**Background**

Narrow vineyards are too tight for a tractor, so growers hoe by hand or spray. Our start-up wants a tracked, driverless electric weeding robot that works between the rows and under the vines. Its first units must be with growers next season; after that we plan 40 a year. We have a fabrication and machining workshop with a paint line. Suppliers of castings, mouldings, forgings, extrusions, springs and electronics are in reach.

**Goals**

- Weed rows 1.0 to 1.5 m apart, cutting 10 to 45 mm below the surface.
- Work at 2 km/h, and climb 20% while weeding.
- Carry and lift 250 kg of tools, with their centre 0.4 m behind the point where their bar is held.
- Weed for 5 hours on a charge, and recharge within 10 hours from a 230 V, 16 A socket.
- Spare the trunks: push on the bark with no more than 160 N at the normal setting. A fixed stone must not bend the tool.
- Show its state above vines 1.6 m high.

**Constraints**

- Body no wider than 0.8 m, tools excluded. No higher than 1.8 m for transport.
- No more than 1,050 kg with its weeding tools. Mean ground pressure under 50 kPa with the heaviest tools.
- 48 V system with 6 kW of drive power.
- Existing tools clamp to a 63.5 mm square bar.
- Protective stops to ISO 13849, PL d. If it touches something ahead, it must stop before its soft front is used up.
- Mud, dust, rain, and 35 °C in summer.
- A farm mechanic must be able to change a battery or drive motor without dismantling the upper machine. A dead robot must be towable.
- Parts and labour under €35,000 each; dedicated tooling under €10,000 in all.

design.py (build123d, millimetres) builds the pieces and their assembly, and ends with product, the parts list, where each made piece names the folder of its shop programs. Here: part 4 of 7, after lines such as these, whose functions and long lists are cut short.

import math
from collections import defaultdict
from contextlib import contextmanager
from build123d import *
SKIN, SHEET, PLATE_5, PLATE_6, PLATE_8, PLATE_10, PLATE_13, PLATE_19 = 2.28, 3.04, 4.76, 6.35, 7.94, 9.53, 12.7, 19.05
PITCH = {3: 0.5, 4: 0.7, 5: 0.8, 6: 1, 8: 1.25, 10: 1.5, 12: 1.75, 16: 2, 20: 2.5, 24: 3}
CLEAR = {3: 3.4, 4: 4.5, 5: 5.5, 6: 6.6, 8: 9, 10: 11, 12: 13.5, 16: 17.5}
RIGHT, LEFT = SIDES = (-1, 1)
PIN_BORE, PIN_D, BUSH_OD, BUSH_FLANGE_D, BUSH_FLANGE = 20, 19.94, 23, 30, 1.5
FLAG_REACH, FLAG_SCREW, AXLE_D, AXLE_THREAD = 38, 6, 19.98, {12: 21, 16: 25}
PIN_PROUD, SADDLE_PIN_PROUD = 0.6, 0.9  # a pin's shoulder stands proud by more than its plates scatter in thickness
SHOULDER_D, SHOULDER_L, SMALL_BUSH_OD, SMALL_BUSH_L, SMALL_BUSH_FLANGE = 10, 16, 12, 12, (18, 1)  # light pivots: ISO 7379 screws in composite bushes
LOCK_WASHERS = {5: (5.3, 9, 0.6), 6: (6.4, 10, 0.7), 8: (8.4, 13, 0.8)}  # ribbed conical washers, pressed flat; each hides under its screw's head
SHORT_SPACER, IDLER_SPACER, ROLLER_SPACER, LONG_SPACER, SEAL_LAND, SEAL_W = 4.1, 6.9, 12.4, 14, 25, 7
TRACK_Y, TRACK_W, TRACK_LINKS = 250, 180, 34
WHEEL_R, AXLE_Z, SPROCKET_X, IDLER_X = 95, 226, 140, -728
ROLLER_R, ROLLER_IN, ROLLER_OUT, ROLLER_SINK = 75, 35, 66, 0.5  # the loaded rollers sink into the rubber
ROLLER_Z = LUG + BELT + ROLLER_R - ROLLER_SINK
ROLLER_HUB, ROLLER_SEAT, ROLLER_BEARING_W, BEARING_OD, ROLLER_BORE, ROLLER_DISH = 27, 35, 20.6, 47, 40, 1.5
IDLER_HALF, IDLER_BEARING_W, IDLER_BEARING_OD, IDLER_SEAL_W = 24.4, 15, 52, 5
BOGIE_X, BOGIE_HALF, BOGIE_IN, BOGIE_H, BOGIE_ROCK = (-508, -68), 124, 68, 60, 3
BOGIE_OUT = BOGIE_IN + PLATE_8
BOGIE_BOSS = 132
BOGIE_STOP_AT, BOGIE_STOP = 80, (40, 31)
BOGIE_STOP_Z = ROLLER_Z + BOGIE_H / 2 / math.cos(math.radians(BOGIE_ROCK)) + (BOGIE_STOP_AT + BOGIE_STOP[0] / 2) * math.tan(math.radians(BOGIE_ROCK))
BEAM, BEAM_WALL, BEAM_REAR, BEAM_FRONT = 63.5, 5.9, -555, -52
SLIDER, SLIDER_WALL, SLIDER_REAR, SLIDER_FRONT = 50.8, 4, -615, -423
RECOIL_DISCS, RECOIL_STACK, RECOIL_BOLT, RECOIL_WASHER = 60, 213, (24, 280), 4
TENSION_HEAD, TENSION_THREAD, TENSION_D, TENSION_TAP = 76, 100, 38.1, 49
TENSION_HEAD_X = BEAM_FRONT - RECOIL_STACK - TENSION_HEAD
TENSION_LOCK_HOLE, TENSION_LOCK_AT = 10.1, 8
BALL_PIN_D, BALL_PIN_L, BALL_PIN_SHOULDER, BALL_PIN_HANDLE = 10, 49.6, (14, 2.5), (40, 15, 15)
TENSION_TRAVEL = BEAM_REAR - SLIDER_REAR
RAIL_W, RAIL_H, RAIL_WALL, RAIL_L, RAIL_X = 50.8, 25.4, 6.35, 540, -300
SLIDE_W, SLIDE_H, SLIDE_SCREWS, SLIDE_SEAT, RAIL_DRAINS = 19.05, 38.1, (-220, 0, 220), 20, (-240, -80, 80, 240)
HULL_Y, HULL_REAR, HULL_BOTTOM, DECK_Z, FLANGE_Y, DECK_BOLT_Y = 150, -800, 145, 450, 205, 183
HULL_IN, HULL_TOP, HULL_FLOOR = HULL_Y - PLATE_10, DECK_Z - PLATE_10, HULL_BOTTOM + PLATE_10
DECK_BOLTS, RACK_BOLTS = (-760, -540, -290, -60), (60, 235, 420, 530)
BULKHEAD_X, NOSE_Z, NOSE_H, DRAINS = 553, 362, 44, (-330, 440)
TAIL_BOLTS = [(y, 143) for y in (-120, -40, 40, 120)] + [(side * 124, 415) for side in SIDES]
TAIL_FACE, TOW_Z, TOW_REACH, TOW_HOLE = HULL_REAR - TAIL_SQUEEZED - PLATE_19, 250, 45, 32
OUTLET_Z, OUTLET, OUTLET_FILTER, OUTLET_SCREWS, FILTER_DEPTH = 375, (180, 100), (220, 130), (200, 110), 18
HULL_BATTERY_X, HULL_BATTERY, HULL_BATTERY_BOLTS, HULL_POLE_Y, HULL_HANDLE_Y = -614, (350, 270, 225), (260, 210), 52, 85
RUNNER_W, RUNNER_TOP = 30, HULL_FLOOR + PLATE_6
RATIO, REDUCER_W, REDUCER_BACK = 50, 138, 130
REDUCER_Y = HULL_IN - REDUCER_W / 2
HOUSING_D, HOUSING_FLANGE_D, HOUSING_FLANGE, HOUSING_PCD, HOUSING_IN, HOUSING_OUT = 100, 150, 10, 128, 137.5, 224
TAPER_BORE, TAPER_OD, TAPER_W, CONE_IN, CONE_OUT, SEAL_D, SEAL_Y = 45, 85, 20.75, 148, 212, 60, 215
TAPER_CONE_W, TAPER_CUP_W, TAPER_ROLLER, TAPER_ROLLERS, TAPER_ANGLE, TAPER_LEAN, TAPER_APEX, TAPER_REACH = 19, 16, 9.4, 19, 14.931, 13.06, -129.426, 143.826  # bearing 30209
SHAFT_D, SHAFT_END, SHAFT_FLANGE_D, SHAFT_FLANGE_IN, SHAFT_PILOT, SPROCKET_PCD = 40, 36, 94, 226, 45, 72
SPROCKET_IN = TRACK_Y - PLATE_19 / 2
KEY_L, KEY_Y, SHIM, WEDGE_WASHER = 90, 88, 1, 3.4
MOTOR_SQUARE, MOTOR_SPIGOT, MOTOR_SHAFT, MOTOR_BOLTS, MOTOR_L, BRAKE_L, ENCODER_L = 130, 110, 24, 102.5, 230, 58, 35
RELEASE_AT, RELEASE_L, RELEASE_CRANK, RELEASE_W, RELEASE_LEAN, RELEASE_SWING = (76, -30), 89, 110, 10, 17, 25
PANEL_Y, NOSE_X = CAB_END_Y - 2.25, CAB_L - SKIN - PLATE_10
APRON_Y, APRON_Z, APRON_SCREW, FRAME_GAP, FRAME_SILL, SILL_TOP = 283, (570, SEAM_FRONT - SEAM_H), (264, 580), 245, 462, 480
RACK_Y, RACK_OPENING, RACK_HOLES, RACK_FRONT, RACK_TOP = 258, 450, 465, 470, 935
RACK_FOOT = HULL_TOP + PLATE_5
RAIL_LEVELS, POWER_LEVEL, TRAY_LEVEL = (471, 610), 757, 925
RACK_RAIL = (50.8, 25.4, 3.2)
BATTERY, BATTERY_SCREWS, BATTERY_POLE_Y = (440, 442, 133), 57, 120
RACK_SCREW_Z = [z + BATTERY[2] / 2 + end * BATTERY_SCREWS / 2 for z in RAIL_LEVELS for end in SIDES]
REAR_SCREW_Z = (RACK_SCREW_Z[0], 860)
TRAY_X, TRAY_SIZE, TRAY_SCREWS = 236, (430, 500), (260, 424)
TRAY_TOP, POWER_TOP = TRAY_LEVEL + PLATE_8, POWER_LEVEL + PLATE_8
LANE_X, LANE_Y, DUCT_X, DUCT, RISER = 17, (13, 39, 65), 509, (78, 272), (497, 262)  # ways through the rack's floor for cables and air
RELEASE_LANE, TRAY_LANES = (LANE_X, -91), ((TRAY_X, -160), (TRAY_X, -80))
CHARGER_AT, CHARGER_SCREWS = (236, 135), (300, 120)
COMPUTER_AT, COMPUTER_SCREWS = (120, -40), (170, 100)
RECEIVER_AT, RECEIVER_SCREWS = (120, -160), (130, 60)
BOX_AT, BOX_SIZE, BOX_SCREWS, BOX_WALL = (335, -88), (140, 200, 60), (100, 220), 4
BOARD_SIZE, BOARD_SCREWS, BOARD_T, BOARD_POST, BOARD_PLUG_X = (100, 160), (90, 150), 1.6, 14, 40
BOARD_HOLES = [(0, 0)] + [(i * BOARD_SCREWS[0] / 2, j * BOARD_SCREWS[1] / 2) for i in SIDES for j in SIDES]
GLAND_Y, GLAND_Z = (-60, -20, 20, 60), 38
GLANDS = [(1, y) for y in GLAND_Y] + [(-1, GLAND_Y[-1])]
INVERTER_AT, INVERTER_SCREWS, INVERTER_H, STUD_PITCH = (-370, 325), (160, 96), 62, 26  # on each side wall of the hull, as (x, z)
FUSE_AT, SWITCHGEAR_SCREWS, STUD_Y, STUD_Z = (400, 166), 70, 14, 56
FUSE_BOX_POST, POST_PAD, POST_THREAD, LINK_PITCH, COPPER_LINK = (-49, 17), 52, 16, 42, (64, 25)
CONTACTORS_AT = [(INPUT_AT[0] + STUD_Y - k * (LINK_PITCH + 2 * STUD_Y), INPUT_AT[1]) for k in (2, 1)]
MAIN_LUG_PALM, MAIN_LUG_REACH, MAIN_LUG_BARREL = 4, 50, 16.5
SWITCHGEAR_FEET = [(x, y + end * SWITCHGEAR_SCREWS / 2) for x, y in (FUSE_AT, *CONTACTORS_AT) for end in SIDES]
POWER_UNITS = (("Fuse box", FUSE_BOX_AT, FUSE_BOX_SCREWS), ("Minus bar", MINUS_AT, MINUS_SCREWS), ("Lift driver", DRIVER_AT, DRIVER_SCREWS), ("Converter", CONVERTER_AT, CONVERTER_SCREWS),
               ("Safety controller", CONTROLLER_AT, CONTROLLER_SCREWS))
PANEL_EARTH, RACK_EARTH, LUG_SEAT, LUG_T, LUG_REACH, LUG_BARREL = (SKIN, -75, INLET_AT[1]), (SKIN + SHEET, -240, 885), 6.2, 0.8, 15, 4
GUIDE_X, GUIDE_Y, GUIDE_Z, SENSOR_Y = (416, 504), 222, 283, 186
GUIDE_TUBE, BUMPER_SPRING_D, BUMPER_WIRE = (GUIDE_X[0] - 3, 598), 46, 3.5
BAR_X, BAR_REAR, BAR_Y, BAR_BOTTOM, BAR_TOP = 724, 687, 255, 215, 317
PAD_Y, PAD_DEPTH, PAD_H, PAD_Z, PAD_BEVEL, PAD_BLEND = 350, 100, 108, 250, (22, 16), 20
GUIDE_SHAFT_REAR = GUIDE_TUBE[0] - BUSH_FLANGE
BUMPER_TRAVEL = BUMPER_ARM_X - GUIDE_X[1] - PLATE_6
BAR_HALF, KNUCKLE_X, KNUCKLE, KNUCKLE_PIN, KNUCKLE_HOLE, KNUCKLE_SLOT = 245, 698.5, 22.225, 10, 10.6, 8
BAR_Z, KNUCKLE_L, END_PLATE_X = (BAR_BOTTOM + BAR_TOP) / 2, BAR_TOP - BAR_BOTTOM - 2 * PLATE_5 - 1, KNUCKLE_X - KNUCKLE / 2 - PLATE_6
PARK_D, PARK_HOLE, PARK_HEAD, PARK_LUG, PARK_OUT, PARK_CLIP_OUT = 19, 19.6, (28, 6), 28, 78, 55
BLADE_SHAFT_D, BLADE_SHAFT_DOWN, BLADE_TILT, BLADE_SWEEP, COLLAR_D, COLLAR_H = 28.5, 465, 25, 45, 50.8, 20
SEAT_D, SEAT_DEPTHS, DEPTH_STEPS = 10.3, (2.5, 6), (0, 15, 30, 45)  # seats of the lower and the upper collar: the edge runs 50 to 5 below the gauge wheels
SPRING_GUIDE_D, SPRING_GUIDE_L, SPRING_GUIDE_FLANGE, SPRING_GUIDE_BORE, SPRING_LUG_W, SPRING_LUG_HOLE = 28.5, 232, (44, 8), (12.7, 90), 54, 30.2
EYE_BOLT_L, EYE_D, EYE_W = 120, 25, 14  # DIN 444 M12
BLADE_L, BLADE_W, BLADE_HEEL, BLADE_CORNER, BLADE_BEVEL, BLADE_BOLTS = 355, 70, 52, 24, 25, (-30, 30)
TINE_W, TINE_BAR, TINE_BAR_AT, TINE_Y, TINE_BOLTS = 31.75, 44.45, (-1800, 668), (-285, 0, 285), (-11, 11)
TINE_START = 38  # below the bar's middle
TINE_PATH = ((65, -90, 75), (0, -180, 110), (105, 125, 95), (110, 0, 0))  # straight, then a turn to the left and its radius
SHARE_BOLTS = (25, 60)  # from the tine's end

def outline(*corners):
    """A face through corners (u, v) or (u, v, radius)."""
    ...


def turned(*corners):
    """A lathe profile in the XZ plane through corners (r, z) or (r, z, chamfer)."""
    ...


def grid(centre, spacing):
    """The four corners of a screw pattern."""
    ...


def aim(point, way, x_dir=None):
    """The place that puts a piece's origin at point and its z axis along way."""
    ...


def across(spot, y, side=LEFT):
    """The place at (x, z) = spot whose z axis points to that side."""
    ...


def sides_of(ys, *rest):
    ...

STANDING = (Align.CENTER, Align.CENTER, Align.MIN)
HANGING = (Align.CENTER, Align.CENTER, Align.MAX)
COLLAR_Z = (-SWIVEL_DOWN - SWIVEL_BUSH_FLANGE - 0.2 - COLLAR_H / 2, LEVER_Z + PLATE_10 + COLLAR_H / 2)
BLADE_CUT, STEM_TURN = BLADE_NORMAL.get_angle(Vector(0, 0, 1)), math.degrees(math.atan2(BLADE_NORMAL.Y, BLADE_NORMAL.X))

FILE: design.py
def make_blade_shaft():
    """Ground and hard-chromed where it runs in the bushes. Each collar's screw has a row of seats, which set the depth; the upper ones are deep, and carry the lever's torque."""
    with BuildPart() as shaft:
        with Locations((0, 0, COLLAR_Z[1] + COLLAR_H / 2 + 2)):
            Cylinder(BLADE_SHAFT_D / 2, 600, align=HANGING)
        split(bisect_by=Plane(Pos(0, 0, -BLADE_SHAFT_DOWN) * Rot(BLADE_CUT, 0, 0)), keep=Keep.TOP)
        for z, depth in zip(COLLAR_Z, SEAT_DEPTHS):
            with Locations(*[aim((0, BLADE_SHAFT_D / 2, z - step), (0, 1, 0)) for step in DEPTH_STEPS]):
                Hole(SEAT_D / 2, depth)
    return shaft.part


def make_spring_guide():
    """Sits on the eye bolt, keeps the spring from buckling, and slides through the lug"""
    (flange, height), (bore, depth) = SPRING_GUIDE_FLANGE, SPRING_GUIDE_BORE
    with BuildPart() as guide:
        revolve(turned((bore / 2, -height), (flange / 2, -height, 0.5), (flange / 2, 0), (SPRING_GUIDE_D / 2, 0), (SPRING_GUIDE_D / 2, SPRING_GUIDE_L, 2), (0, SPRING_GUIDE_L),
                       (0, depth - height + 0.3 * bore), (bore / 2, depth - height)), Axis.Z)
    return guide.part


def make_eye_bolt():
    with BuildPart() as bolt:
        Sphere(EYE_D / 2)
        Box(EYE_W, EYE_D, EYE_D, mode=Mode.INTERSECT)
        Cylinder(12 / 2, EYE_BOLT_L, align=HANGING)
        with Locations(aim((0, 0, 0), (1, 0, 0))):
            Hole(12 / 2)
    return bolt.part


def make_blade_foot():
    with BuildPart() as foot:
        with BuildSketch():
            RectangleRounded(96, 44, 18)
            with Locations(*[(x, 0) for x in BLADE_BOLTS]):
                Circle(10 / 2, mode=Mode.SUBTRACT)
        extrude(amount=-PLATE_13)
    return foot.part


def make_blade():
    """Bevelled along both edges, so that it serves either side, and the two can be swapped when worn."""
    half, run = BLADE_W / 2, (PLATE_6 - 0.5) / math.tan(math.radians(BLADE_BEVEL))
    with BuildPart() as blade:
        extrude(Plane.YZ.offset(-BLADE_HEEL) * outline((-half, 0), (half, 0), (half, 0.5), (half - run, PLATE_6), (run - half, PLATE_6), (-half, 0.5)), BLADE_L)
        with BuildSketch():
            with Locations((BLADE_L / 2 - BLADE_HEEL, 0)):
                RectangleRounded(BLADE_L, BLADE_W, BLADE_CORNER)
        extrude(amount=PLATE_6, mode=Mode.INTERSECT)
        with Locations(*[(x, 0) for x in BLADE_BOLTS]):
            Hole(CLEAR[10] / 2)
    return blade.part


def make_tine_bar():
    with BuildPart() as bar:
        with BuildSketch(Plane.XZ):
            RectangleRounded(TINE_BAR, TINE_BAR, 2)
        extrude(amount=TINE_Y[-1] + 28, both=True)
        with Locations(*[aim((-TINE_BAR / 2, y, z), (1, 0, 0)) for y in TINE_Y for z in TINE_BOLTS]):
            Cylinder(8 / 2, 16, align=STANDING, mode=Mode.SUBTRACT)
            Cylinder(6.8 / 2, 19.75, align=STANDING, mode=Mode.SUBTRACT)
    return bar.part


def tine_line():
    """The tine's middle line as (x, z) from the bar's middle, and the frame at its end."""
    here, edges = Pos(-TINE_BAR / 2 - PLATE_10 / 2, -TINE_START) * Rot(0, 0, 90), []
    for straight, turn, radius in TINE_PATH:
        if straight:
            edges.append(Edge.make_line(here.position, (here := here * Pos(straight, 0)).position))
        if turn:
            centre = Pos(0, math.copysign(radius, turn))
            start, middle, here = [here * centre * Rot(0, 0, turn * share) * centre.inverse() for share in (0, 0.5, 1)]
            edges.append(Edge.make_three_point_arc(start.position, middle.position, here.position))
    return Plane.XZ * Wire(edges), Location(Plane.XZ) * here * Rot(-90, 0, 0)


def make_tine():
    line, end = tine_line()
    with BuildPart() as tine:
        with BuildSketch(Plane.XY.offset(-TINE_START)):
            with Locations((-TINE_BAR / 2 - PLATE_10 / 2, 0)):
                Rectangle(PLATE_10, TINE_W)
        sweep(path=line)
        with Locations(*[aim((-TINE_BAR / 2, 0, z), (1, 0, 0)) for z in TINE_BOLTS], *[end * Pos(-back, 0, PLATE_10 / 2) for back in SHARE_BOLTS]):
            Hole(CLEAR[8] / 2, PLATE_10)
    return tine.part


def make_tine_cap():
    with BuildPart() as cap:
        with BuildSketch():
            RectangleRounded(62, 48, 6)
            with Locations(*[(z, 0) for z in TINE_BOLTS]):
                Circle(CLEAR[8] / 2, mode=Mode.SUBTRACT)
        extrude(amount=PLATE_8)
    return cap.part


def make_share():
    """The tine's wearing point"""
    with BuildPart() as share:
        with BuildSketch():
            add(outline((-85, -20, 8), (15, -20, 20), (55, 0, 2), (15, 20, 20), (-85, 20, 8)))
            with Locations(*[(-back, 0) for back in SHARE_BOLTS]):
                Circle(CLEAR[8] / 2, mode=Mode.SUBTRACT)
        extrude(amount=PLATE_6)
    return share.part


# ---------------------------------------------------------------- standard parts
FLANGE_BOLTS = {6: (10, 6.6, 14.2, 1.1), 8: (13, 8.1, 18, 1.2), 10: (15, 9.2, 22.3, 1.5), 12: (16, 11.5, 26.6, 1.8), 16: (21, 14.4, 35, 2.4)}  # across flats, height, flange, its edge
FLANGE_NUTS = {6: (10, 6, 14.2, 1.1), 8: (13, 8, 17.9, 1.2), 12: (18, 12, 26, 1.8), 16: (24, 16, 34.5, 2.4)}
CAP_HEADS = {3: (5.5, 3, 2.5), 4: (7, 4, 3), 5: (8.5, 5, 4), 6: (10, 6, 5), 8: (13, 8, 6)}  # diameter, height, key
BUTTON_HEADS = {5: (9.5, 2.75, 3), 6: (10.5, 3.3, 4), 8: (14, 4.4, 5)}


def make_hexagon(size, length, flats, height, flange=0, edge=0):
    """A hexagon bolt, or with no length a nut."""
    with BuildPart() as part:
        with BuildSketch():
            RegularPolygon(flats / 2, 6, major_radius=False)
        extrude(amount=height)
        if flange:
            revolve(turned((0, 0), (flange / 2, 0), (flange / 2, edge), (flats / 2 - 0.5, 2 * edge), (0, 2 * edge)), Axis.Z)
        if length:
            Cylinder(size / 2, length, align=HANGING)
        else:
            Hole(size / 2)
    return part.part


def make_flange_bolt(size, length):
    return make_hexagon(size, length, *FLANGE_BOLTS[size])


def make_flange_nut(size):
    return make_hexagon(size, 0, *FLANGE_NUTS[size])


def make_socket_screw(size, length, head, height, key, edge=0.3):
    with BuildPart() as screw:
        revolve(Plane.XZ * outline((0, -length), (size / 2, -length), (size / 2, 0), (head / 2, 0), (head / 2, height, edge), (0, height)), Axis.Z)
        with BuildSketch(Plane.XY.offset(height)):
            RegularPolygon(key / 2, 6, major_radius=False)
        extrude(amount=-0.6 * height, mode=Mode.SUBTRACT)
    return screw.part


def make_cap_screw(size, length):
    return make_socket_screw(size, length, *CAP_HEADS[size])


def make_button_screw(size, length):
    return make_socket_screw(size, length, *BUTTON_HEADS[size], 0.38 * size)


def make_ring(bore, outside, width):
    """A washer, a bearing ring, a seal, a spring pin or a pack of disc springs."""
    with BuildPart() as ring:
        Cylinder(outside / 2, width, align=STANDING)
        Hole(bore / 2)
    return ring.part


def make_lock_nut(size, flats, body, height):
    with BuildPart() as nut:
        with BuildSketch():
            RegularPolygon(flats / 2, 6, major_radius=False)
        extrude(amount=body)
        with Locations((0, 0, body)):
            Cone(0.47 * flats, 0.4 * flats, height - body, align=STANDING)
        Hole(size / 2)
    return nut.part


def make_shaft_circlip(groove, thickness, lug, back, hole, gap):
    """DIN 471, sprung into its groove."""
    inner, apart = groove / 2, gap / 2 + hole
    with BuildPart() as ring:
        with BuildSketch() as flat:
            with Locations((0, 0.2 * back)):
                Circle(inner + 0.8 * back)
            with Locations(*sides_of(apart, -0.6 * inner)):
                Rectangle(2 * hole, inner + lug, align=(Align.CENTER, Align.MAX))
            Circle(inner + lug, mode=Mode.INTERSECT)
            Circle(inner, mode=Mode.SUBTRACT)
            Rectangle(gap, inner + 2 * lug, align=(Align.CENTER, Align.MAX), mode=Mode.SUBTRACT)
            fillet(flat.vertices(), 0.15 * back)
            with Locations(*sides_of(apart, -math.sqrt((inner + lug - hole) ** 2 - apart**2))):
                Circle(hole / 2, mode=Mode.SUBTRACT)
        extrude(amount=thickness)
    return ring.part


def make_bore_circlip(groove, thickness, lug, back, hole, gap):
    """DIN 472, sprung into its groove."""
    outer, apart = groove / 2, gap / 2 + hole
    reach = outer - lug + hole
    turn = math.asin(apart / reach)
    with BuildPart() as ring:
        with BuildSketch() as flat:
            Circle(outer + back)
            with Locations((0, -0.2 * back)):
                Circle(outer - 0.8 * back, mode=Mode.SUBTRACT)
            with Locations(Rot(0, 0, math.degrees(turn)) * Pos(-gap / 4, -outer)):
                Rectangle(2 * hole + gap / 2, 2 * lug)
            mirror(about=Plane.YZ)
            Circle(outer, mode=Mode.INTERSECT)
            Rectangle(gap, 2 * outer, align=(Align.CENTER, Align.MAX), mode=Mode.SUBTRACT)
            fillet(flat.vertices(), 0.2 * back)
            with Locations(*sides_of(apart, -reach * math.cos(turn))):
                Circle(hole / 2, mode=Mode.SUBTRACT)
        extrude(amount=thickness)
    return ring.part


def make_r_clip(wire, length, pin):
    """DIN 11024; the straight leg lies on the x axis, and the other grips the pin."""
    grip, loop, bend, y = (pin + wire) / 2 + 0.05, 2.4 * wire, 2 * wire, 3.2 * wire
    x = math.sqrt((grip + bend) ** 2 - y**2)
    back = -x - math.sqrt((bend + loop) ** 2 - (y - loop) ** 2)
    f, g, tip = loop / (loop + bend), grip / (grip + bend), length + back - loop - wire / 2
    with BuildPart() as clip:
        with BuildLine() as path:
            arc = Line((tip, 0), (back, 0))
            for point in ((back + f * (-x - back), loop + f * (y - loop)), (-g * x, g * y), (g * x, g * y), (x + 0.77 * bend, y - 0.64 * bend)):
                arc = TangentArc(arc @ 1, point, tangent=arc % 1)
        with BuildSketch(Plane((tip, 0, 0), z_dir=(-1, 0, 0))):
            Circle(wire / 2)
        sweep(path=path.line)
        chamfer(clip.faces().filter_by(Plane.YZ).sort_by(Axis.X)[-1].edges(), 0.2 * wire)
    return clip.part


def make_bush(length):
    with BuildPart() as bush:
        revolve(turned((PIN_BORE / 2, BUSH_FLANGE), (BUSH_FLANGE_D / 2, BUSH_FLANGE), (BUSH_FLANGE_D / 2, 0), (BUSH_OD / 2, 0), (BUSH_OD / 2, BUSH_FLANGE - length, 0.4), (PIN_BORE / 2, BUSH_FLANGE - length)), Axis.Z)
    return bush.part


def make_small_bush():
    flange, height = SMALL_BUSH_FLANGE
    return make_flanged_sleeve(SHOULDER_D + 0.04, SMALL_BUSH_OD, SMALL_BUSH_L - height, flange, height)


def make_shoulder_screw():
    """Its shoulder seats on z = 0."""
    top = SHOULDER_L + 7
    with BuildPart() as screw:
        revolve(turned((0, -13), (4, -13, 0.75), (4, -2.8), (3.125, -2.8), (3.125, 0), (SHOULDER_D / 2, 0), (SHOULDER_D / 2, SHOULDER_L), (8, SHOULDER_L), (8, top, 0.6), (0, top)), Axis.Z)
        with BuildSketch(Plane.XY.offset(top)):
            RegularPolygon(5 / 2, 6, major_radius=False)
        extrude(amount=-4.2, mode=Mode.SUBTRACT)
    return screw.part


def make_grease_nipple():
    with BuildPart() as nipple:
        add(make_hexagon(6, 5.5, 7, 3))
        revolve(turned((0, 3), (3, 3), (2.45, 4.4), (2.45, 5.8), (3.25, 6.8), (3.25, 7.9), (1.6, 10.5), (0, 10.5)), Axis.Z)
    return nipple.part


def make_o_ring(bore, cord):
    with BuildPart() as ring:
        Torus((bore + cord) / 2, cord / 2)
    return ring.part


def make_flanged_sleeve(bore, outside, length, flange, height):
    with BuildPart() as sleeve:
        revolve(turned((bore / 2, height), (flange / 2, height, 0.3), (flange / 2, 0), (outside / 2, 0), (outside / 2, -length, 0.3), (bore / 2, -length)), Axis.Z)
    return sleeve.part


def make_taper_cup():
    slope = math.tan(math.radians(TAPER_ANGLE))
    with BuildPart() as cup:
        Cylinder(TAPER_OD / 2, TAPER_CUP_W, align=STANDING)
        fillet(cup.edges().filter_by(GeomType.CIRCLE).sort_by(Axis.Z)[0], 1.5)
        Cone(0.04 - TAPER_APEX * slope, 0.04 + (TAPER_CUP_W - TAPER_APEX) * slope, TAPER_CUP_W, align=STANDING, mode=Mode.SUBTRACT)
    return cup.part


def make_taper_cone():
    """The inner ring with its rollers and cage."""
    half, length = math.radians(TAPER_ANGLE - TAPER_LEAN), 0.68 * TAPER_CONE_W
    slope, low, high = math.tan(math.radians(TAPER_LEAN) - half), TAPER_W - 0.87 * TAPER_CONE_W, TAPER_W - 0.19 * TAPER_CONE_W
    r_low, r_high = [(z - TAPER_APEX) * slope + 0.05 for z in (low, high)]
    cage, flare, strip = (TAPER_BORE + TAPER_OD) / 4 + 0.2 * TAPER_ROLLER, 0.41 * TAPER_CONE_W * math.tan(math.radians(TAPER_LEAN)), 0.12 * TAPER_ROLLER
    with BuildPart() as cone:
        with Locations((0, 0, (low + high) / 2)):
            Cone(cage - flare, cage + flare, 0.82 * TAPER_CONE_W)
            Cone(cage - flare - strip, cage + flare - strip, 0.82 * TAPER_CONE_W, mode=Mode.SUBTRACT)
        with Locations(*[Rot(0, 0, 360 * k / TAPER_ROLLERS) * Pos(0, 0, TAPER_APEX) * Rot(0, TAPER_LEAN, 0) * Pos(0, 0, TAPER_REACH) for k in range(TAPER_ROLLERS)]):
            Cone((TAPER_REACH - length / 2) * math.tan(half), (TAPER_REACH + length / 2) * math.tan(half), length)
        rib, front = r_high + 0.35 * TAPER_ROLLER, TAPER_W - TAPER_CONE_W
        revolve(turned((TAPER_BORE / 2, front), (r_low + strip, front), (r_low + strip, low), (r_low, low), (r_high, high), (rib, high), (rib, TAPER_W), (TAPER_BORE / 2, TAPER_W)), Axis.Z)
        fillet(cone.edges().filter_by(GeomType.CIRCLE).group_by(Axis.Z)[-1].sort_by(SortBy.RADIUS)[0], 1.5)
    return cone.part


def make_key(width, height, length):
    with BuildPart() as key:
        with BuildSketch():
            SlotOverall(length, width)
        extrude(amount=height)
        chamfer(key.edges().group_by(Axis.Z)[0] + key.edges().group_by(Axis.Z)[-1], 0.3)
    return key.part

def make_clinch_nut(size, shank, body, height):
    with BuildPart() as nut:
        revolve(turned((size / 2, -0.9), (shank / 2, -0.9), (shank / 2, 0), (body / 2, 0), (body / 2, height), (size / 2, height)), Axis.Z)
    return nut.part


def make_thumb_screw():
    with BuildPart() as screw:
        revolve(turned((0, -25), (2.5, -25, 0.5), (2.5, 0), (10, 0, 0.4), (10, 4, 0.4), (0, 4)), Axis.Z)
    return screw.part


def make_weld_stud():
    with BuildPart() as stud:
        revolve(turned((0, 0), (7.5 / 2, 0), (7.5 / 2, 1), (3, 1), (3, 16, 0.6), (0, 16)), Axis.Z)
    return stud.part


def make_ring_terminal():
    """The wire leaves along +x."""
    with BuildPart() as terminal:
        with BuildSketch():
            Circle(6)
            Rectangle(LUG_REACH - 4, 0.85 * LUG_BARREL, align=(Align.MIN, Align.CENTER))
            Circle(6.4 / 2, mode=Mode.SUBTRACT)
        extrude(amount=LUG_T)
        with BuildSketch(Plane.YZ.offset(LUG_REACH)):
            with Locations((0, LUG_BARREL / 2)):
                Circle(LUG_BARREL / 2)
                Circle(LUG_BARREL / 2 - LUG_T, mode=Mode.SUBTRACT)
        extrude(amount=-4.8)
    return terminal.part


# ---------------------------------------------------------------- assembly: every copy in the order in which it is fitted
UP, DOWN, FORWARD, BACK = (0, 0, 1), (0, 0, -1), (1, 0, 0), (-1, 0, 0)
HAND = {RIGHT: "right", LEFT: "left"}
PLACES, BODIES, JOINS, JOINTS, STOPS, LOOPS, COUPLES, SPRINGS, DRIVES, ORDER = defaultdict(list), defaultdict(list), [], [], [], [], [], [], [], []
UNPARKED = {"parking clip": PARK_CLIP_OUT, "parking pin": PARK_OUT}
open_lists, open_bodies = [ORDER], ["frame"]


def add_copy(piece, place, body=None):
    PLACES[piece].append(place)
    BODIES[body or open_bodies[-1]].append(name := f"{piece}-{len(PLACES[piece])}")
    return name


def add_step(names, way, travel, **how):
    open_lists[-1].append({"put": names, **({"from": list(way), "travel": travel} if way else {}), **how})


def put(piece, place=Location(), way=None, travel=60, body=None, **how):
    add_step([name := add_copy(piece, place, body)], way, travel, **how)
    return name


def put_unit(parts, way=None, travel=60):
    """The parts of one bought unit, each as (piece, place) or (piece, place, body)."""
    add_step(names := [add_copy(*part) for part in parts], way, travel)
    return names


def fit(piece, place, travel=30, body=None):
    """Puts a piece on along its own z axis."""
    return put(piece, place, place.z_axis.direction, travel, body)


def screw(kind, size, length, place):
    """A screw that has no lock nut or lock washer is set with medium thread-locker."""
    return fit(f"{kind} M{size}x{length}", place, length + 5)


def lock_washer(size, place, travel=15):
    """Goes under a screw that clamps only a thin sheet, and stretches too little to stay tight by itself. Gives the head's seat."""
    fit(f"Lock washer M{size}", place, travel)
    return place * Pos(0, 0, LOCK_WASHERS[size][2])


def bolt_through(size, length, place, grip):
    screw("Flange bolt", size, length, place)
    fit(f"Flange nut M{size}", place * Pos(0, 0, -grip) * Rot(180, 0, 0), length - grip + 11)


def join(kind, piece, *others):
    JOINS.extend([piece, other, kind] for other in others)
    return piece


def guard_hole(size, place, wall):
    join("press", fit(f"Cable bush {size}", place, 10), wall)


def press_bush(length, place, seat):
    return join("press", fit(f"Pivot bush {length}", place), seat)


@contextmanager
def aside(name, way=None, travel=60, **how):
    """What is put inside is built up on the bench, and then fitted as one."""
    open_lists[-1].append({"group": name, "steps": (steps := [])})
    open_lists.append(steps)
    yield
    open_lists.pop()
    add_step([f"@{name}"], way, travel, **how)


@contextmanager
def moving(body):
    open_bodies.append(body)
    yield
    open_bodies.pop()


def joint(name, kind, on, at, axis=(0, 1, 0), moves=None, **more):
    JOINTS.append({"name": name, "type": kind, "on": on, "moves": moves or name, "at": list(at), "axis": list(axis), **more})


def stop(name, at, *between):
    STOPS.append({"joint": name, "at": at, "between": list(between)})


def out(side):
    return 0, side, 0


def about_face(side):
    """Turns a piece that is drawn for the left round to the right."""
    return Rot(0, 0, 90 - 90 * side)


def mid(spot, y=0):
    return spot[0], y, spot[1]


def fit_unit(piece, place, screws):
    name = fit(piece, place, 120)
    for x, y in grid((0, 0), screws):
        screw("Cap screw", 5, 12, place * Pos(x, y, 4))
    return name


def weld_hull():
    floor = put("Hull floor")
    walls = {side: join("weld", put(f"Hull side {HAND[side]}", way=out(side)), floor) for side in SIDES}
    join("weld", put("Bulkhead", Pos(BULKHEAD_X, 0, 0), UP, 320), floor, *walls.values())
    join("weld", put("Skid plate", Pos(0, 0, HULL_BOTTOM), DOWN), floor)
    for side in SIDES:
        join("weld", put("Battery runner", Pos(HULL_BATTERY_X, side * HULL_BATTERY_BOLTS[1] / 2, HULL_FLOOR), UP, 320), floor)
    join("weld", put("Tail frame", Pos(HULL_REAR, 0, 0), BACK), floor, *walls.values())
    join("weld", put("Nose bar", Pos(NOSE_X, 0, NOSE_Z), FORWARD), *walls.values())
    found = defaultdict(list)
    for side, wall in walls.items():
        y = side * TRACK_Y
        join("weld", put(f"Chin wing {HAND[side]}", way=out(side), travel=80), wall)
        found["guides", side] = [join("weld", put("Guide plate", Pos(x + PLATE_6 / 2, 0, 0) * about_face(side), out(side), 180), wall) for x in GUIDE_X]
        found["tube", side] = join("weld", fit("Guide tube", aim((sum(GUIDE_TUBE) / 2, side * GUIDE_Y, GUIDE_Z), FORWARD), 200), *found["guides", side])
        join("weld", put("Guide web", Pos((sum(GUIDE_X) + PLATE_6) / 2, side * (HULL_Y + 40), GUIDE_Z - 36), out(side), 120), wall, *found["guides", side])
        for x in BOGIE_X:
            found["stops", side, x] = [join("weld", put("Bogie stop", Pos(x + end * BOGIE_STOP_AT, side * (HULL_Y + BOGIE_STOP[1] / 2), BOGIE_STOP_Z + PLATE_13 / 2), out(side)), wall) for end in SIDES]
        brackets = [join("weld", put("Track bracket", Pos(x, 0, 0) * about_face(side), out(side), 80), wall) for x in BOGIE_X]
        with aside(f"{HAND[side]} beam", UP, 260):
            found["beam", side] = beam = put("Track beam", Pos(0, y, AXLE_Z))
            join("weld", put("Thrust plate", Pos(BEAM_FRONT, y, AXLE_Z), FORWARD), beam)
            join("weld", put("Slide rail", Pos(RAIL_X, y, AXLE_Z + BEAM / 2 + RAIL_H / 2), UP), beam)
        join("weld", beam, *brackets)
        found["bosses", side] = [join("weld", put("Bogie boss", across((x, ROLLER_Z), y), DOWN), bracket) for x, bracket in zip(BOGIE_X, brackets)]
    return found


def motor_flange(side):
    return aim((SPROCKET_X - REDUCER_BACK, side * REDUCER_Y, AXLE_Z), FORWARD)


def brake_place(side):
    """The brake is turned so that its release leans inboard, under the hatch."""
    return motor_flange(side) * Pos(0, 0, -MOTOR_L) * Rot(0, 0, side * RELEASE_LEAN)


def build_drive(side):
    axle, wheel, rotor, release = (SPROCKET_X, AXLE_Z), f"{HAND[side]} sprocket", f"{HAND[side]} rotor", f"{HAND[side]} brake release"
    y, hub = side * REDUCER_Y, across(axle, 0, side)
    flange, brake = motor_flange(side), brake_place(side)
    with aside(f"{HAND[side]} gearmotor", path=[[0, -side * 2, 6], [-1100, 0, 0]]):
        _, output, pinion = put_unit([("Reducer case", Pos(mid(axle, y))), ("Reducer output", across(axle, y, side), wheel), ("Reducer input", flange, rotor)])
        with aside(f"{HAND[side]} motor", BACK):
            pivot = brake * Pos(mid(RELEASE_AT))
            _, stator, shaft, fork, lever, *_ = put_unit([("Motor case", flange), ("Motor stator", flange), ("Motor rotor", flange, rotor), ("Brake body", brake), ("Release lever", pivot, release),
                                                          ("Release switch", pivot), ("Brake disc", brake, rotor), ("Encoder", brake * Pos(0, 0, -BRAKE_L))])
            fit("Motor key", flange * aim((MOTOR_SHAFT / 2 - 4, 0, 27), FORWARD), 70, rotor)
        for u, v in grid((0, 0), (MOTOR_BOLTS, MOTOR_BOLTS)):
            screw("Cap screw", 8, 25, flange * Pos(u, v, -12) * Rot(180, 0, 0))
    with aside(f"{HAND[side]} output", out(side), 130):
        housing = put("Bearing housing", hub)

        def press_bearing(back, way, travel):
            seat = across(axle, side * back, way)
            cup, cone = put_unit([("Taper bearing cup", seat), ("Taper bearing cone", seat, wheel)], out(way), travel)
            join("press", cup, housing)
            return cone

        # The outer cone stands on a tube anvil as the shaft goes through it; then the shaft stands on its flange, and the inner bearing is pressed on by both rings.
        outer = press_bearing(CONE_OUT - TAPER_W, side, 40)
        join("press", fit("Shaft seal", hub * Pos(0, 0, SEAL_Y)), housing)
        spindle = join("press", fit("Sprocket shaft", hub, 200, wheel), outer)
        join("press", press_bearing(CONE_IN + TAPER_W, -side, 140), spindle)
        with moving(wheel):
            put("Bearing shim", hub * Pos(0, 0, CONE_IN - SHIM), out(-side), 120)  # chosen for 0.05 of end play
            put("Shaft circlip 45", hub * Pos(0, 0, CONE_IN - SHIM - 1.75), out(-side), 120)
            fit("Shaft key", hub * aim((SHAFT_D / 2 - 5, 0, KEY_Y), FORWARD), 80)
    for k in range(6):
        screw("Flange bolt", 10, 35, hub * Rot(0, 0, 60 * k) * Pos(HOUSING_PCD / 2, 0, HULL_Y + HOUSING_FLANGE))
    with moving(wheel):
        sprocket = fit("Sprocket", hub * Pos(0, 0, SPROCKET_IN) * about_face(-side), 80)
        for k in range(6):
            fit("Wedge-lock washer", seat := hub * Rot(0, 0, 60 * k) * Pos(SPROCKET_PCD / 2, 0, SPROCKET_IN + PLATE_19))
            screw("Flange bolt", 12, 35, seat * Pos(0, 0, WEDGE_WASHER))
    joint(wheel, "hinge", "frame", mid(axle, side * (CONE_IN + CONE_OUT) / 2))
    joint(rotor, "hinge", "frame", flange.position, FORWARD)
    joint(release, "hinge", "frame", pivot.position, pivot.y_axis.direction, range=[0, RELEASE_SWING], holds_by=[lever, fork])
    for end in (0, RELEASE_SWING):
        stop(release, end, lever, fork)
    COUPLES.append({"follows": rotor, "drive": wheel, "ratio": side * RATIO, "between": [pinion, output], "unit": True})
    DRIVES.append({"joint": wheel, "by": [stator, shaft], "rated": 450, "peak": 600, "speed": 360, "brake": True})  # 9.55 N m and 3000 rpm through 50:1; 2.3 km/h; the inverters hold the peak to the reducer's rating
    return sprocket


def fit_axle_bolt(piece, place, grip):
    fit(piece, place, grip + 30)
    fit("Washer M16", place * Pos(0, 0, -grip) * Rot(180, 0, 0), 27)
    fit("Lock nut M16", place * Pos(0, 0, -grip - 3) * Rot(180, 0, 0), 24)


def fit_shouldered_pin(piece, place, span, proud=PIN_PROUD):
    shoulder = place * Pos(0, 0, -span - proud) * Rot(180, 0, 0)
    pin = fit(piece, place, span + 30)
    fit("Wide washer M12", shoulder, 24)
    fit("Lock nut M12", shoulder * Pos(0, 0, 3), 21)
    return pin


def press_seal(size, place, housing, body=None):
    join("press", fit(f"Lip seal {size}", place, 15, body), housing)


def build_tensioner(side, beam):
    y, axle = side * TRACK_Y, (IDLER_X, AXLE_Z)
    fork, wheel, tension, lock = [f"{HAND[side]} {word}" for word in ("fork", "idler", "tension", "tension lock")]
    head = aim((TENSION_HEAD_X, y, AXLE_Z), FORWARD)
    put("Recoil springs", head * Pos(0, 0, TENSION_HEAD), BACK, BEAM_FRONT - BEAM_REAR + 10, tension)
    with aside(fork, BACK, 300), moving(fork):
        slider = put("Fork slider", Pos(SLIDER_REAR, y, AXLE_Z))
        yoke = join("weld", put("Fork yoke", Pos(SLIDER_REAR, y, AXLE_Z), BACK), slider)
        nut = join("weld", fit("Tension nut", aim((SLIDER_FRONT, y, AXLE_Z), FORWARD)), slider)
        for end in SIDES:
            join("weld", put("Fork plate", Pos(mid(axle, y + end * (SLIDER + PLATE_8) / 2)), out(end)), yoke)
        with aside(wheel, BACK, 170):
            idler = put("Idler", across(axle, y), body=wheel)
            for end in SIDES:
                seat = across(axle, y + end * IDLER_SPACER / 2, end)
                if end == LEFT:
                    fit("Centring spacer", across(axle, y), 40)
                join("press", put_unit([("Idler bearing outer ring", seat, wheel), ("Idler bearing inner ring", seat)], out(end), 30)[0], idler)
                press_seal("25x52", across(axle, y + end * (IDLER_HALF - IDLER_SEAL_W), end), idler, wheel)
                fit("Idler spacer", seat * Pos(0, 0, IDLER_BEARING_W))
        fit_axle_bolt("Idler axle", across(axle, y + side * (SLIDER / 2 + PLATE_8), side), SLIDER + 2 * PLATE_8)
        spindle = fit("Tension screw", head, 50, tension)
    cap = aim((BEAM_FRONT + PLATE_19, y, AXLE_Z), FORWARD)
    fit("Washer M24", cap, body=tension)
    # The bolt draws the springs up, and is set with high-strength thread-locker; its hexagon, ahead of the beam, then tensions the track.
    fit("Recoil bolt", cap * Pos(0, 0, RECOIL_WASHER), RECOIL_BOLT[1] + 5, tension)
    hole = aim((TENSION_HEAD_X + TENSION_LOCK_AT, y + side * TENSION_D / 2, AXLE_Z), out(side))
    fit("Ball lock pin", hole, BALL_PIN_L + 20, lock)  # left in the head, it meets the window's edge and keeps the screw from shaking round
    joint(lock, "slide", "frame", hole.position, out(side), range=[0, BALL_PIN_L + 20], loose=True)
    turns = 360 * TENSION_TRAVEL / PITCH[20]
    joint(fork, "slide", "frame", (SLIDER_FRONT, y, AXLE_Z), FORWARD, range=[0, TENSION_TRAVEL])
    joint(tension, "hinge", "frame", (BEAM_FRONT + PLATE_19 / 2, y, AXLE_Z), BACK, range=[0, turns], holds_by=[spindle, nut])
    joint(wheel, "hinge", fork, mid(axle, y))
    COUPLES.append({"follows": fork, "drive": tension, "ratio": PITCH[20] / 360, "between": [nut, spindle]})
    stop(fork, TENSION_TRAVEL, yoke, beam)
    return idler


def build_bogie(side, x, boss, stops):
    y, bogie, rollers = side * TRACK_Y, f"{HAND[side]} {'rear' if x == BOGIE_X[0] else 'front'} bogie", {}
    for end in SIDES:
        press_bush(21.5, across((x, ROLLER_Z), y + end * BOGIE_BOSS / 2, end), boss)
    axles = [(x + end * BOGIE_HALF, ROLLER_Z) for end in SIDES]
    with aside(bogie, DOWN, 120), moving(bogie):
        plate = put("Inner bogie plate", Pos(x, y - side * (BOGIE_IN + PLATE_8 / 2), ROLLER_Z))
        for axle in axles:
            with aside(f"axle {len(PLACES['Roller axle']) + 1}", out(side)):
                put("Roller axle", across(axle, y))
                for end in SIDES:
                    wheel, hub = f"roller {len(PLACES['Roller']) + 1}", across(axle, y, end)
                    with aside(wheel, out(end), 45):
                        rollers[wheel] = roller = put("Roller", hub, body=wheel)
                        seat = hub * Pos(0, 0, ROLLER_SEAT)
                        join("press", put_unit([("Roller bearing outer ring", seat, wheel), ("Roller bearing inner ring", seat)], out(end), 35)[0], roller)
                        fit("Bore circlip 47", seat * Pos(0, 0, ROLLER_BEARING_W), body=wheel)
                        press_seal("25x47", hub * Pos(0, 0, ROLLER_OUT - ROLLER_DISH - SEAL_W), roller, wheel)
                        press_seal("25x40", hub * Pos(0, 0, ROLLER_HUB + SEAL_W) * Rot(180, 0, 0), roller, wheel)
                    fit("Roller spacer", seat * Pos(0, 0, ROLLER_BEARING_W))
                    joint(wheel, "hinge", bogie, (seat * Pos(0, 0, ROLLER_BEARING_W / 2)).position)
        put("Outer bogie plate", Pos(x, y + side * (BOGIE_IN + PLATE_8 / 2), ROLLER_Z), out(side))
        for axle in axles:
            for end in SIDES:
                screw("Flange bolt", 12, 25, across(axle, y + end * BOGIE_OUT, end))
    with moving(bogie):
        fit_shouldered_pin("Bogie pin", across((x, ROLLER_Z), y + side * BOGIE_OUT, side), 2 * BOGIE_OUT)
    joint(bogie, "hinge", "frame", (x, y, ROLLER_Z), range=[-BOGIE_ROCK, BOGIE_ROCK], holds_by="load")
    for end, block in zip(SIDES, stops):
        stop(bogie, -end * BOGIE_ROCK, plate, block)
    return rollers


def fit_track_slide(side):
    slide = Pos(RAIL_X, side * TRACK_Y, AXLE_Z + BEAM / 2 + RAIL_H)
    fit("Track slide", slide, 180)
    for x in SLIDE_SCREWS:
        fit("Slide sleeve", slide * Pos(x, 0, SLIDE_SEAT - 1.5), 45)
        screw("Cap screw", 6, 30, slide * Pos(x, 0, SLIDE_SEAT))


def build_track(side, hull, idler):
    """All this comes off again with deck and cabinet on: track, front bogie and output housing, and then the gearmotor through the tail."""
    sprocket = build_drive(side)
    wheels = {f"{HAND[side]} idler": idler}
    for x, boss in zip(BOGIE_X, hull["bosses", side]):
        wheels |= build_bogie(side, x, boss, hull["stops", side, x])
    track = put("Track", Pos(0, side * TRACK_Y, 0), in_place="wound")
    COUPLES.extend({"follows": wheel, "drive": f"{HAND[side]} sprocket", "between": [copy, sprocket], "belt": track} for wheel, copy in wheels.items())
    stop(f"{HAND[side]} fork", 0, idler, track)


def fit_out_hull():
    """Like the gearmotors, inverters and battery come in through the tail, and are changed that way."""
    for side in SIDES:
        place = aim(mid(INVERTER_AT, side * HULL_IN), out(-side), UP)
        put("Inverter", place, path=[[-130, 0, 0], [0, -side * 45, 0], [-450, 0, 0]])  # on heat paste: the hull is its heat sink
        for u, v in grid((0, 0), INVERTER_SCREWS):
            put("Cap screw M5x12", place * Pos(u, v, 4), path=[[0, -side * 60, 0], [-600, 0, 0]])
    put("Hull battery", Pos(HULL_BATTERY_X, 0, RUNNER_TOP), BACK, 480)
    for x, y in grid((HULL_BATTERY_X, 0), HULL_BATTERY_BOLTS):
        screw("Flange bolt", 10, 30, aim((x, y, HULL_BOTTOM), DOWN))
    put("Tail gasket", Pos(HULL_REAR, 0, 0), BACK, 100)
    for y, z in TAIL_BOLTS:
        fit("Washer M10", aim((HULL_REAR, y, z), BACK), 100)
    with aside("tail", BACK, 120):
        join("weld", put("Tail plate", Pos(TAIL_FACE, 0, 0)), put("Tow eye", Pos(TAIL_FACE, 0, TOW_Z), BACK))
        fit("Outlet filter", aim((TAIL_FACE, 0, OUTLET_Z), BACK))
        for y, z in grid((0, OUTLET_Z), OUTLET_SCREWS):
            screw("Cap screw", 5, 25, aim((TAIL_FACE - FILTER_DEPTH, y, z), BACK))
    for y, z in TAIL_BOLTS:
        screw("Flange bolt", 10, 30, aim((TAIL_FACE, y, z), BACK))


def build_bumper(hull):
    knuckles = {side: Pos(KNUCKLE_X, side * GUIDE_Y, BAR_Z) for side in SIDES}
    arms = {side: f"{HAND[side]} bumper arm" for side in SIDES}
    for side, body in arms.items():
        bushes = [press_bush(21.5, aim((x, side * GUIDE_Y, GUIDE_Z), way), hull["tube", side]) for x, way in zip(GUIDE_TUBE, (BACK, FORWARD))]
        put("Bumper switch", aim((GUIDE_SHAFT_REAR + 1, side * SENSOR_Y, GUIDE_Z), FORWARD), BACK, 45)
        put("Thin nut M12x1", aim((GUIDE_X[0] + PLATE_6, side * SENSOR_Y, GUIDE_Z), FORWARD), path=[[40, 0, 0], [0, 0, 75], [0, side * 200, 0]])
        seat, end = (GUIDE_X[1] + PLATE_6, side * GUIDE_Y, GUIDE_Z), aim((GUIDE_SHAFT_REAR, side * GUIDE_Y, GUIDE_Z), BACK, out(-side))
        with moving(body):
            with aside(body, FORWARD, 200):
                plate = put("Bumper end plate", aim((END_PLATE_X + PLATE_6 / 2, side * (BAR_Y - SHEET - 28), BAR_Z), FORWARD))
                arm = put(f"Bumper arm {HAND[side]}", way=out(side))
                join("weld", plate, arm, put("Guide shaft", aim((GUIDE_SHAFT_REAR, side * GUIDE_Y, GUIDE_Z), FORWARD), BACK), put("Knuckle", knuckles[side], FORWARD))
                SPRINGS.append({"copy": put("Bumper spring", aim(seat, FORWARD), BACK, 320), "from": ["frame", seat], "to": [body, (END_PLATE_X, *seat[1:])]})
            flag = fit("Sensor flag", end)
            screw("Flange bolt", 8, 16, end * Pos(0, 0, PLATE_5))
        joint(body, "slide", "frame", (GUIDE_X[1], side * GUIDE_Y, GUIDE_Z), BACK, range=[0, BUMPER_TRAVEL])
        stop(body, 0, flag, bushes[0])
        stop(body, BUMPER_TRAVEL, arm, hull["guides", side][1])
    with aside("bumper bar", FORWARD), moving("bumper bar"):
        join("glue", put("Bumper bar"), put("Bumper pad", Pos(BAR_X, 0, PAD_Z), FORWARD))
    for number, (side, body) in enumerate(arms.items(), 1):
        join("press", fit("Knuckle pin", knuckles[side] * Pos(0, 0, -50), 110, body), f"Knuckle-{number}")
    joint("bumper bar", "hinge", arms[RIGHT], knuckles[RIGHT].position, UP)
    LOOPS.append({"between": ["bumper bar", arms[LEFT]], "at": knuckles[LEFT].position, "axis": UP, "type": "slot", "along": out(LEFT)})


def weld_earth_stud(spot, way, sheet):
    """Its thread and the metal round it are masked for coating."""
    join("weld", fit("Earth stud", aim(spot, way)), sheet)


def fit_earth_lugs(spot, way, *leads):
    fit("Nut M6", aim(spot, way) * Pos(0, 0, 1))
    for k, towards in enumerate(leads):
        fit("Ring terminal", aim(spot, way, towards) * Pos(0, 0, LUG_SEAT + k * LUG_T))
    fit("Flange nut M6", aim(spot, way) * Pos(0, 0, LUG_SEAT + len(leads) * LUG_T))


def build_rack():
    with aside("rack", UP, 100):
        floor = put("Rack floor", Pos(0, 0, HULL_TOP))
        sill = join("weld", put("Rack sill", aim((SKIN + SHEET / 2, 0, (RACK_FOOT + SILL_TOP) / 2), FORWARD), UP), floor)
        for side in SIDES:
            with aside(f"{HAND[side]} rack side", UP):
                wall = put("Rack side", Pos((SKIN + RACK_FRONT) / 2, 0, 0) * about_face(side))
                for x, way, heights in ((RACK_FRONT - SHEET, BACK, RACK_SCREW_Z), (SKIN + SHEET, FORWARD, REAR_SCREW_Z)):
                    join("weld", wall, *[fit("Weld nut M6", aim((x, side * RACK_HOLES / 2, z), way)) for z in heights])
                for z in (*RAIL_LEVELS, POWER_LEVEL, TRAY_LEVEL):
                    rail = join("weld", put("Rack rail", Pos(TRAY_X, side * (RACK_Y - SHEET), z) * about_face(side) * Rot(180, 0, 0), out(-side)), wall)
                    if z not in RAIL_LEVELS:
                        join("weld", rail, *[fit("Weld nut M6", aim((TRAY_X + end * TRAY_SCREWS[0] / 2, side * TRAY_SCREWS[1] / 2, z - RACK_RAIL[2]), DOWN)) for end in SIDES])
                if side == RIGHT:
                    weld_earth_stud(RACK_EARTH, FORWARD, wall)
                    fit_earth_lugs(RACK_EARTH, FORWARD, out(LEFT))
            join("weld", wall, floor, sill)
            guard_hole(10, Pos(RISER[0], side * RISER[1], RACK_FOOT), floor)
            for y in LANE_Y:
                guard_hole(16, Pos(LANE_X, side * y, RACK_FOOT), floor)
        guard_hole(10, Pos(*RELEASE_LANE, RACK_FOOT), floor)
        join("glue", put("Floor seal", Pos(0, 0, HULL_TOP), DOWN), floor)
    for x in RACK_BOLTS:
        for side in SIDES:
            bolt_through(12, 30, Pos(x, side * DECK_BOLT_Y, RACK_FOOT), PLATE_5 + PLATE_10)


def fit_batteries():
    for z in RAIL_LEVELS:
        put("Battery", Pos(RACK_FRONT, 0, z), FORWARD, BATTERY[0] + 120)
        for y, height in grid((0, z + BATTERY[2] / 2), (RACK_HOLES, BATTERY_SCREWS)):
            screw("Cap screw", 6, 12, aim((RACK_FRONT + 3, y, height), FORWARD))


def build_power_tray():
    with aside("power tray", FORWARD, 520):
        put("Power tray", Pos(0, 0, POWER_LEVEL))
        for piece, spot, screws in POWER_UNITS:
            fit_unit(piece, Pos(*spot, POWER_TOP), screws)
        fit("Main fuse", Pos(*FUSE_AT, POWER_TOP))
        for spot in CONTACTORS_AT:
            fit("Contactor", Pos(*spot, POWER_TOP))
        for x, y in SWITCHGEAR_FEET:
            screw("Cap screw", 5, 12, Pos(x, y, POWER_TOP + 4))
        fit("Main lug", lug := Pos(*CONTACTORS_AT[0], POWER_TOP + POST_PAD) * Pos(-STUD_Y, 0) * Rot(0, 0, 90))
        fit("Flange nut M8", lug * Pos(0, 0, MAIN_LUG_PALM))
        for x, y in CONTACTORS_AT:
            fit("Copper link", link := Pos(x + STUD_Y + LINK_PITCH / 2, y, POWER_TOP + POST_PAD))
            for end in SIDES:
                fit("Flange nut M8", link * Pos(end * LINK_PITCH / 2, 0, PLATE_5))
    for x, y in grid((TRAY_X, 0), TRAY_SCREWS):
        screw("Cap screw", 6, 16, Pos(x, y, POWER_TOP))


def build_tray():
    with aside("electronics tray", UP):
        tray = put("Tray", Pos(0, 0, TRAY_LEVEL))
        for spot in TRAY_LANES:
            guard_hole(16, Pos(*spot, TRAY_TOP), tray)
        for piece, spot, screws in (("Charger", CHARGER_AT, CHARGER_SCREWS), ("Computer", COMPUTER_AT, COMPUTER_SCREWS), ("RTK receiver", RECEIVER_AT, RECEIVER_SCREWS), ("Control box", BOX_AT, BOX_SCREWS)):
            fit_unit(piece, Pos(*spot, TRAY_TOP), screws)
        box = Pos(*BOX_AT, TRAY_TOP)
        fit("Safety board", box * Pos(0, 0, BOARD_POST), 70)
        for x, y in BOARD_HOLES:
            screw("Cap screw", 3, 8, box * Pos(x, y, BOARD_POST + BOARD_T))
        for end, y in GLANDS:
            fit("Cable gland", box * aim((end * BOX_SIZE[0] / 2, y, GLAND_Z), (end, 0, 0)), 10)
        fit("Control box lid", box * Pos(0, 0, BOX_SIZE[2]))
        for x, y in grid((0, 0), (BOX_SIZE[0] - 16, BOX_SIZE[1] - 16)):
            screw("Cap screw", 4, 12, box * Pos(x, y, BOX_SIZE[2] + 4))
    for x, y in grid((TRAY_X, 0), TRAY_SCREWS):
        screw("Cap screw", 6, 16, Pos(x, y, TRAY_TOP))


def fit_pin(piece, spot, span, angle):
    """A pivot pin from the right, with its flag screwed to the lug at that angle."""
    place = across(spot, -span / 2, RIGHT) * Rot(0, 0, angle)
    with aside(f"pin {len(PLACES['Pin flag']) + 1}", out(RIGHT), span + 10):
        join("weld", put(piece, place), fit("Pin flag", place))
    screw("Flange bolt", FLAG_SCREW, 12, place * Pos(FLAG_REACH, 0, PLATE_5))


def bush_both_ends(spot, y, length, boss):
    for end in SIDES:
        press_bush(21.5, across(spot, y + end * length / 2, end), boss)
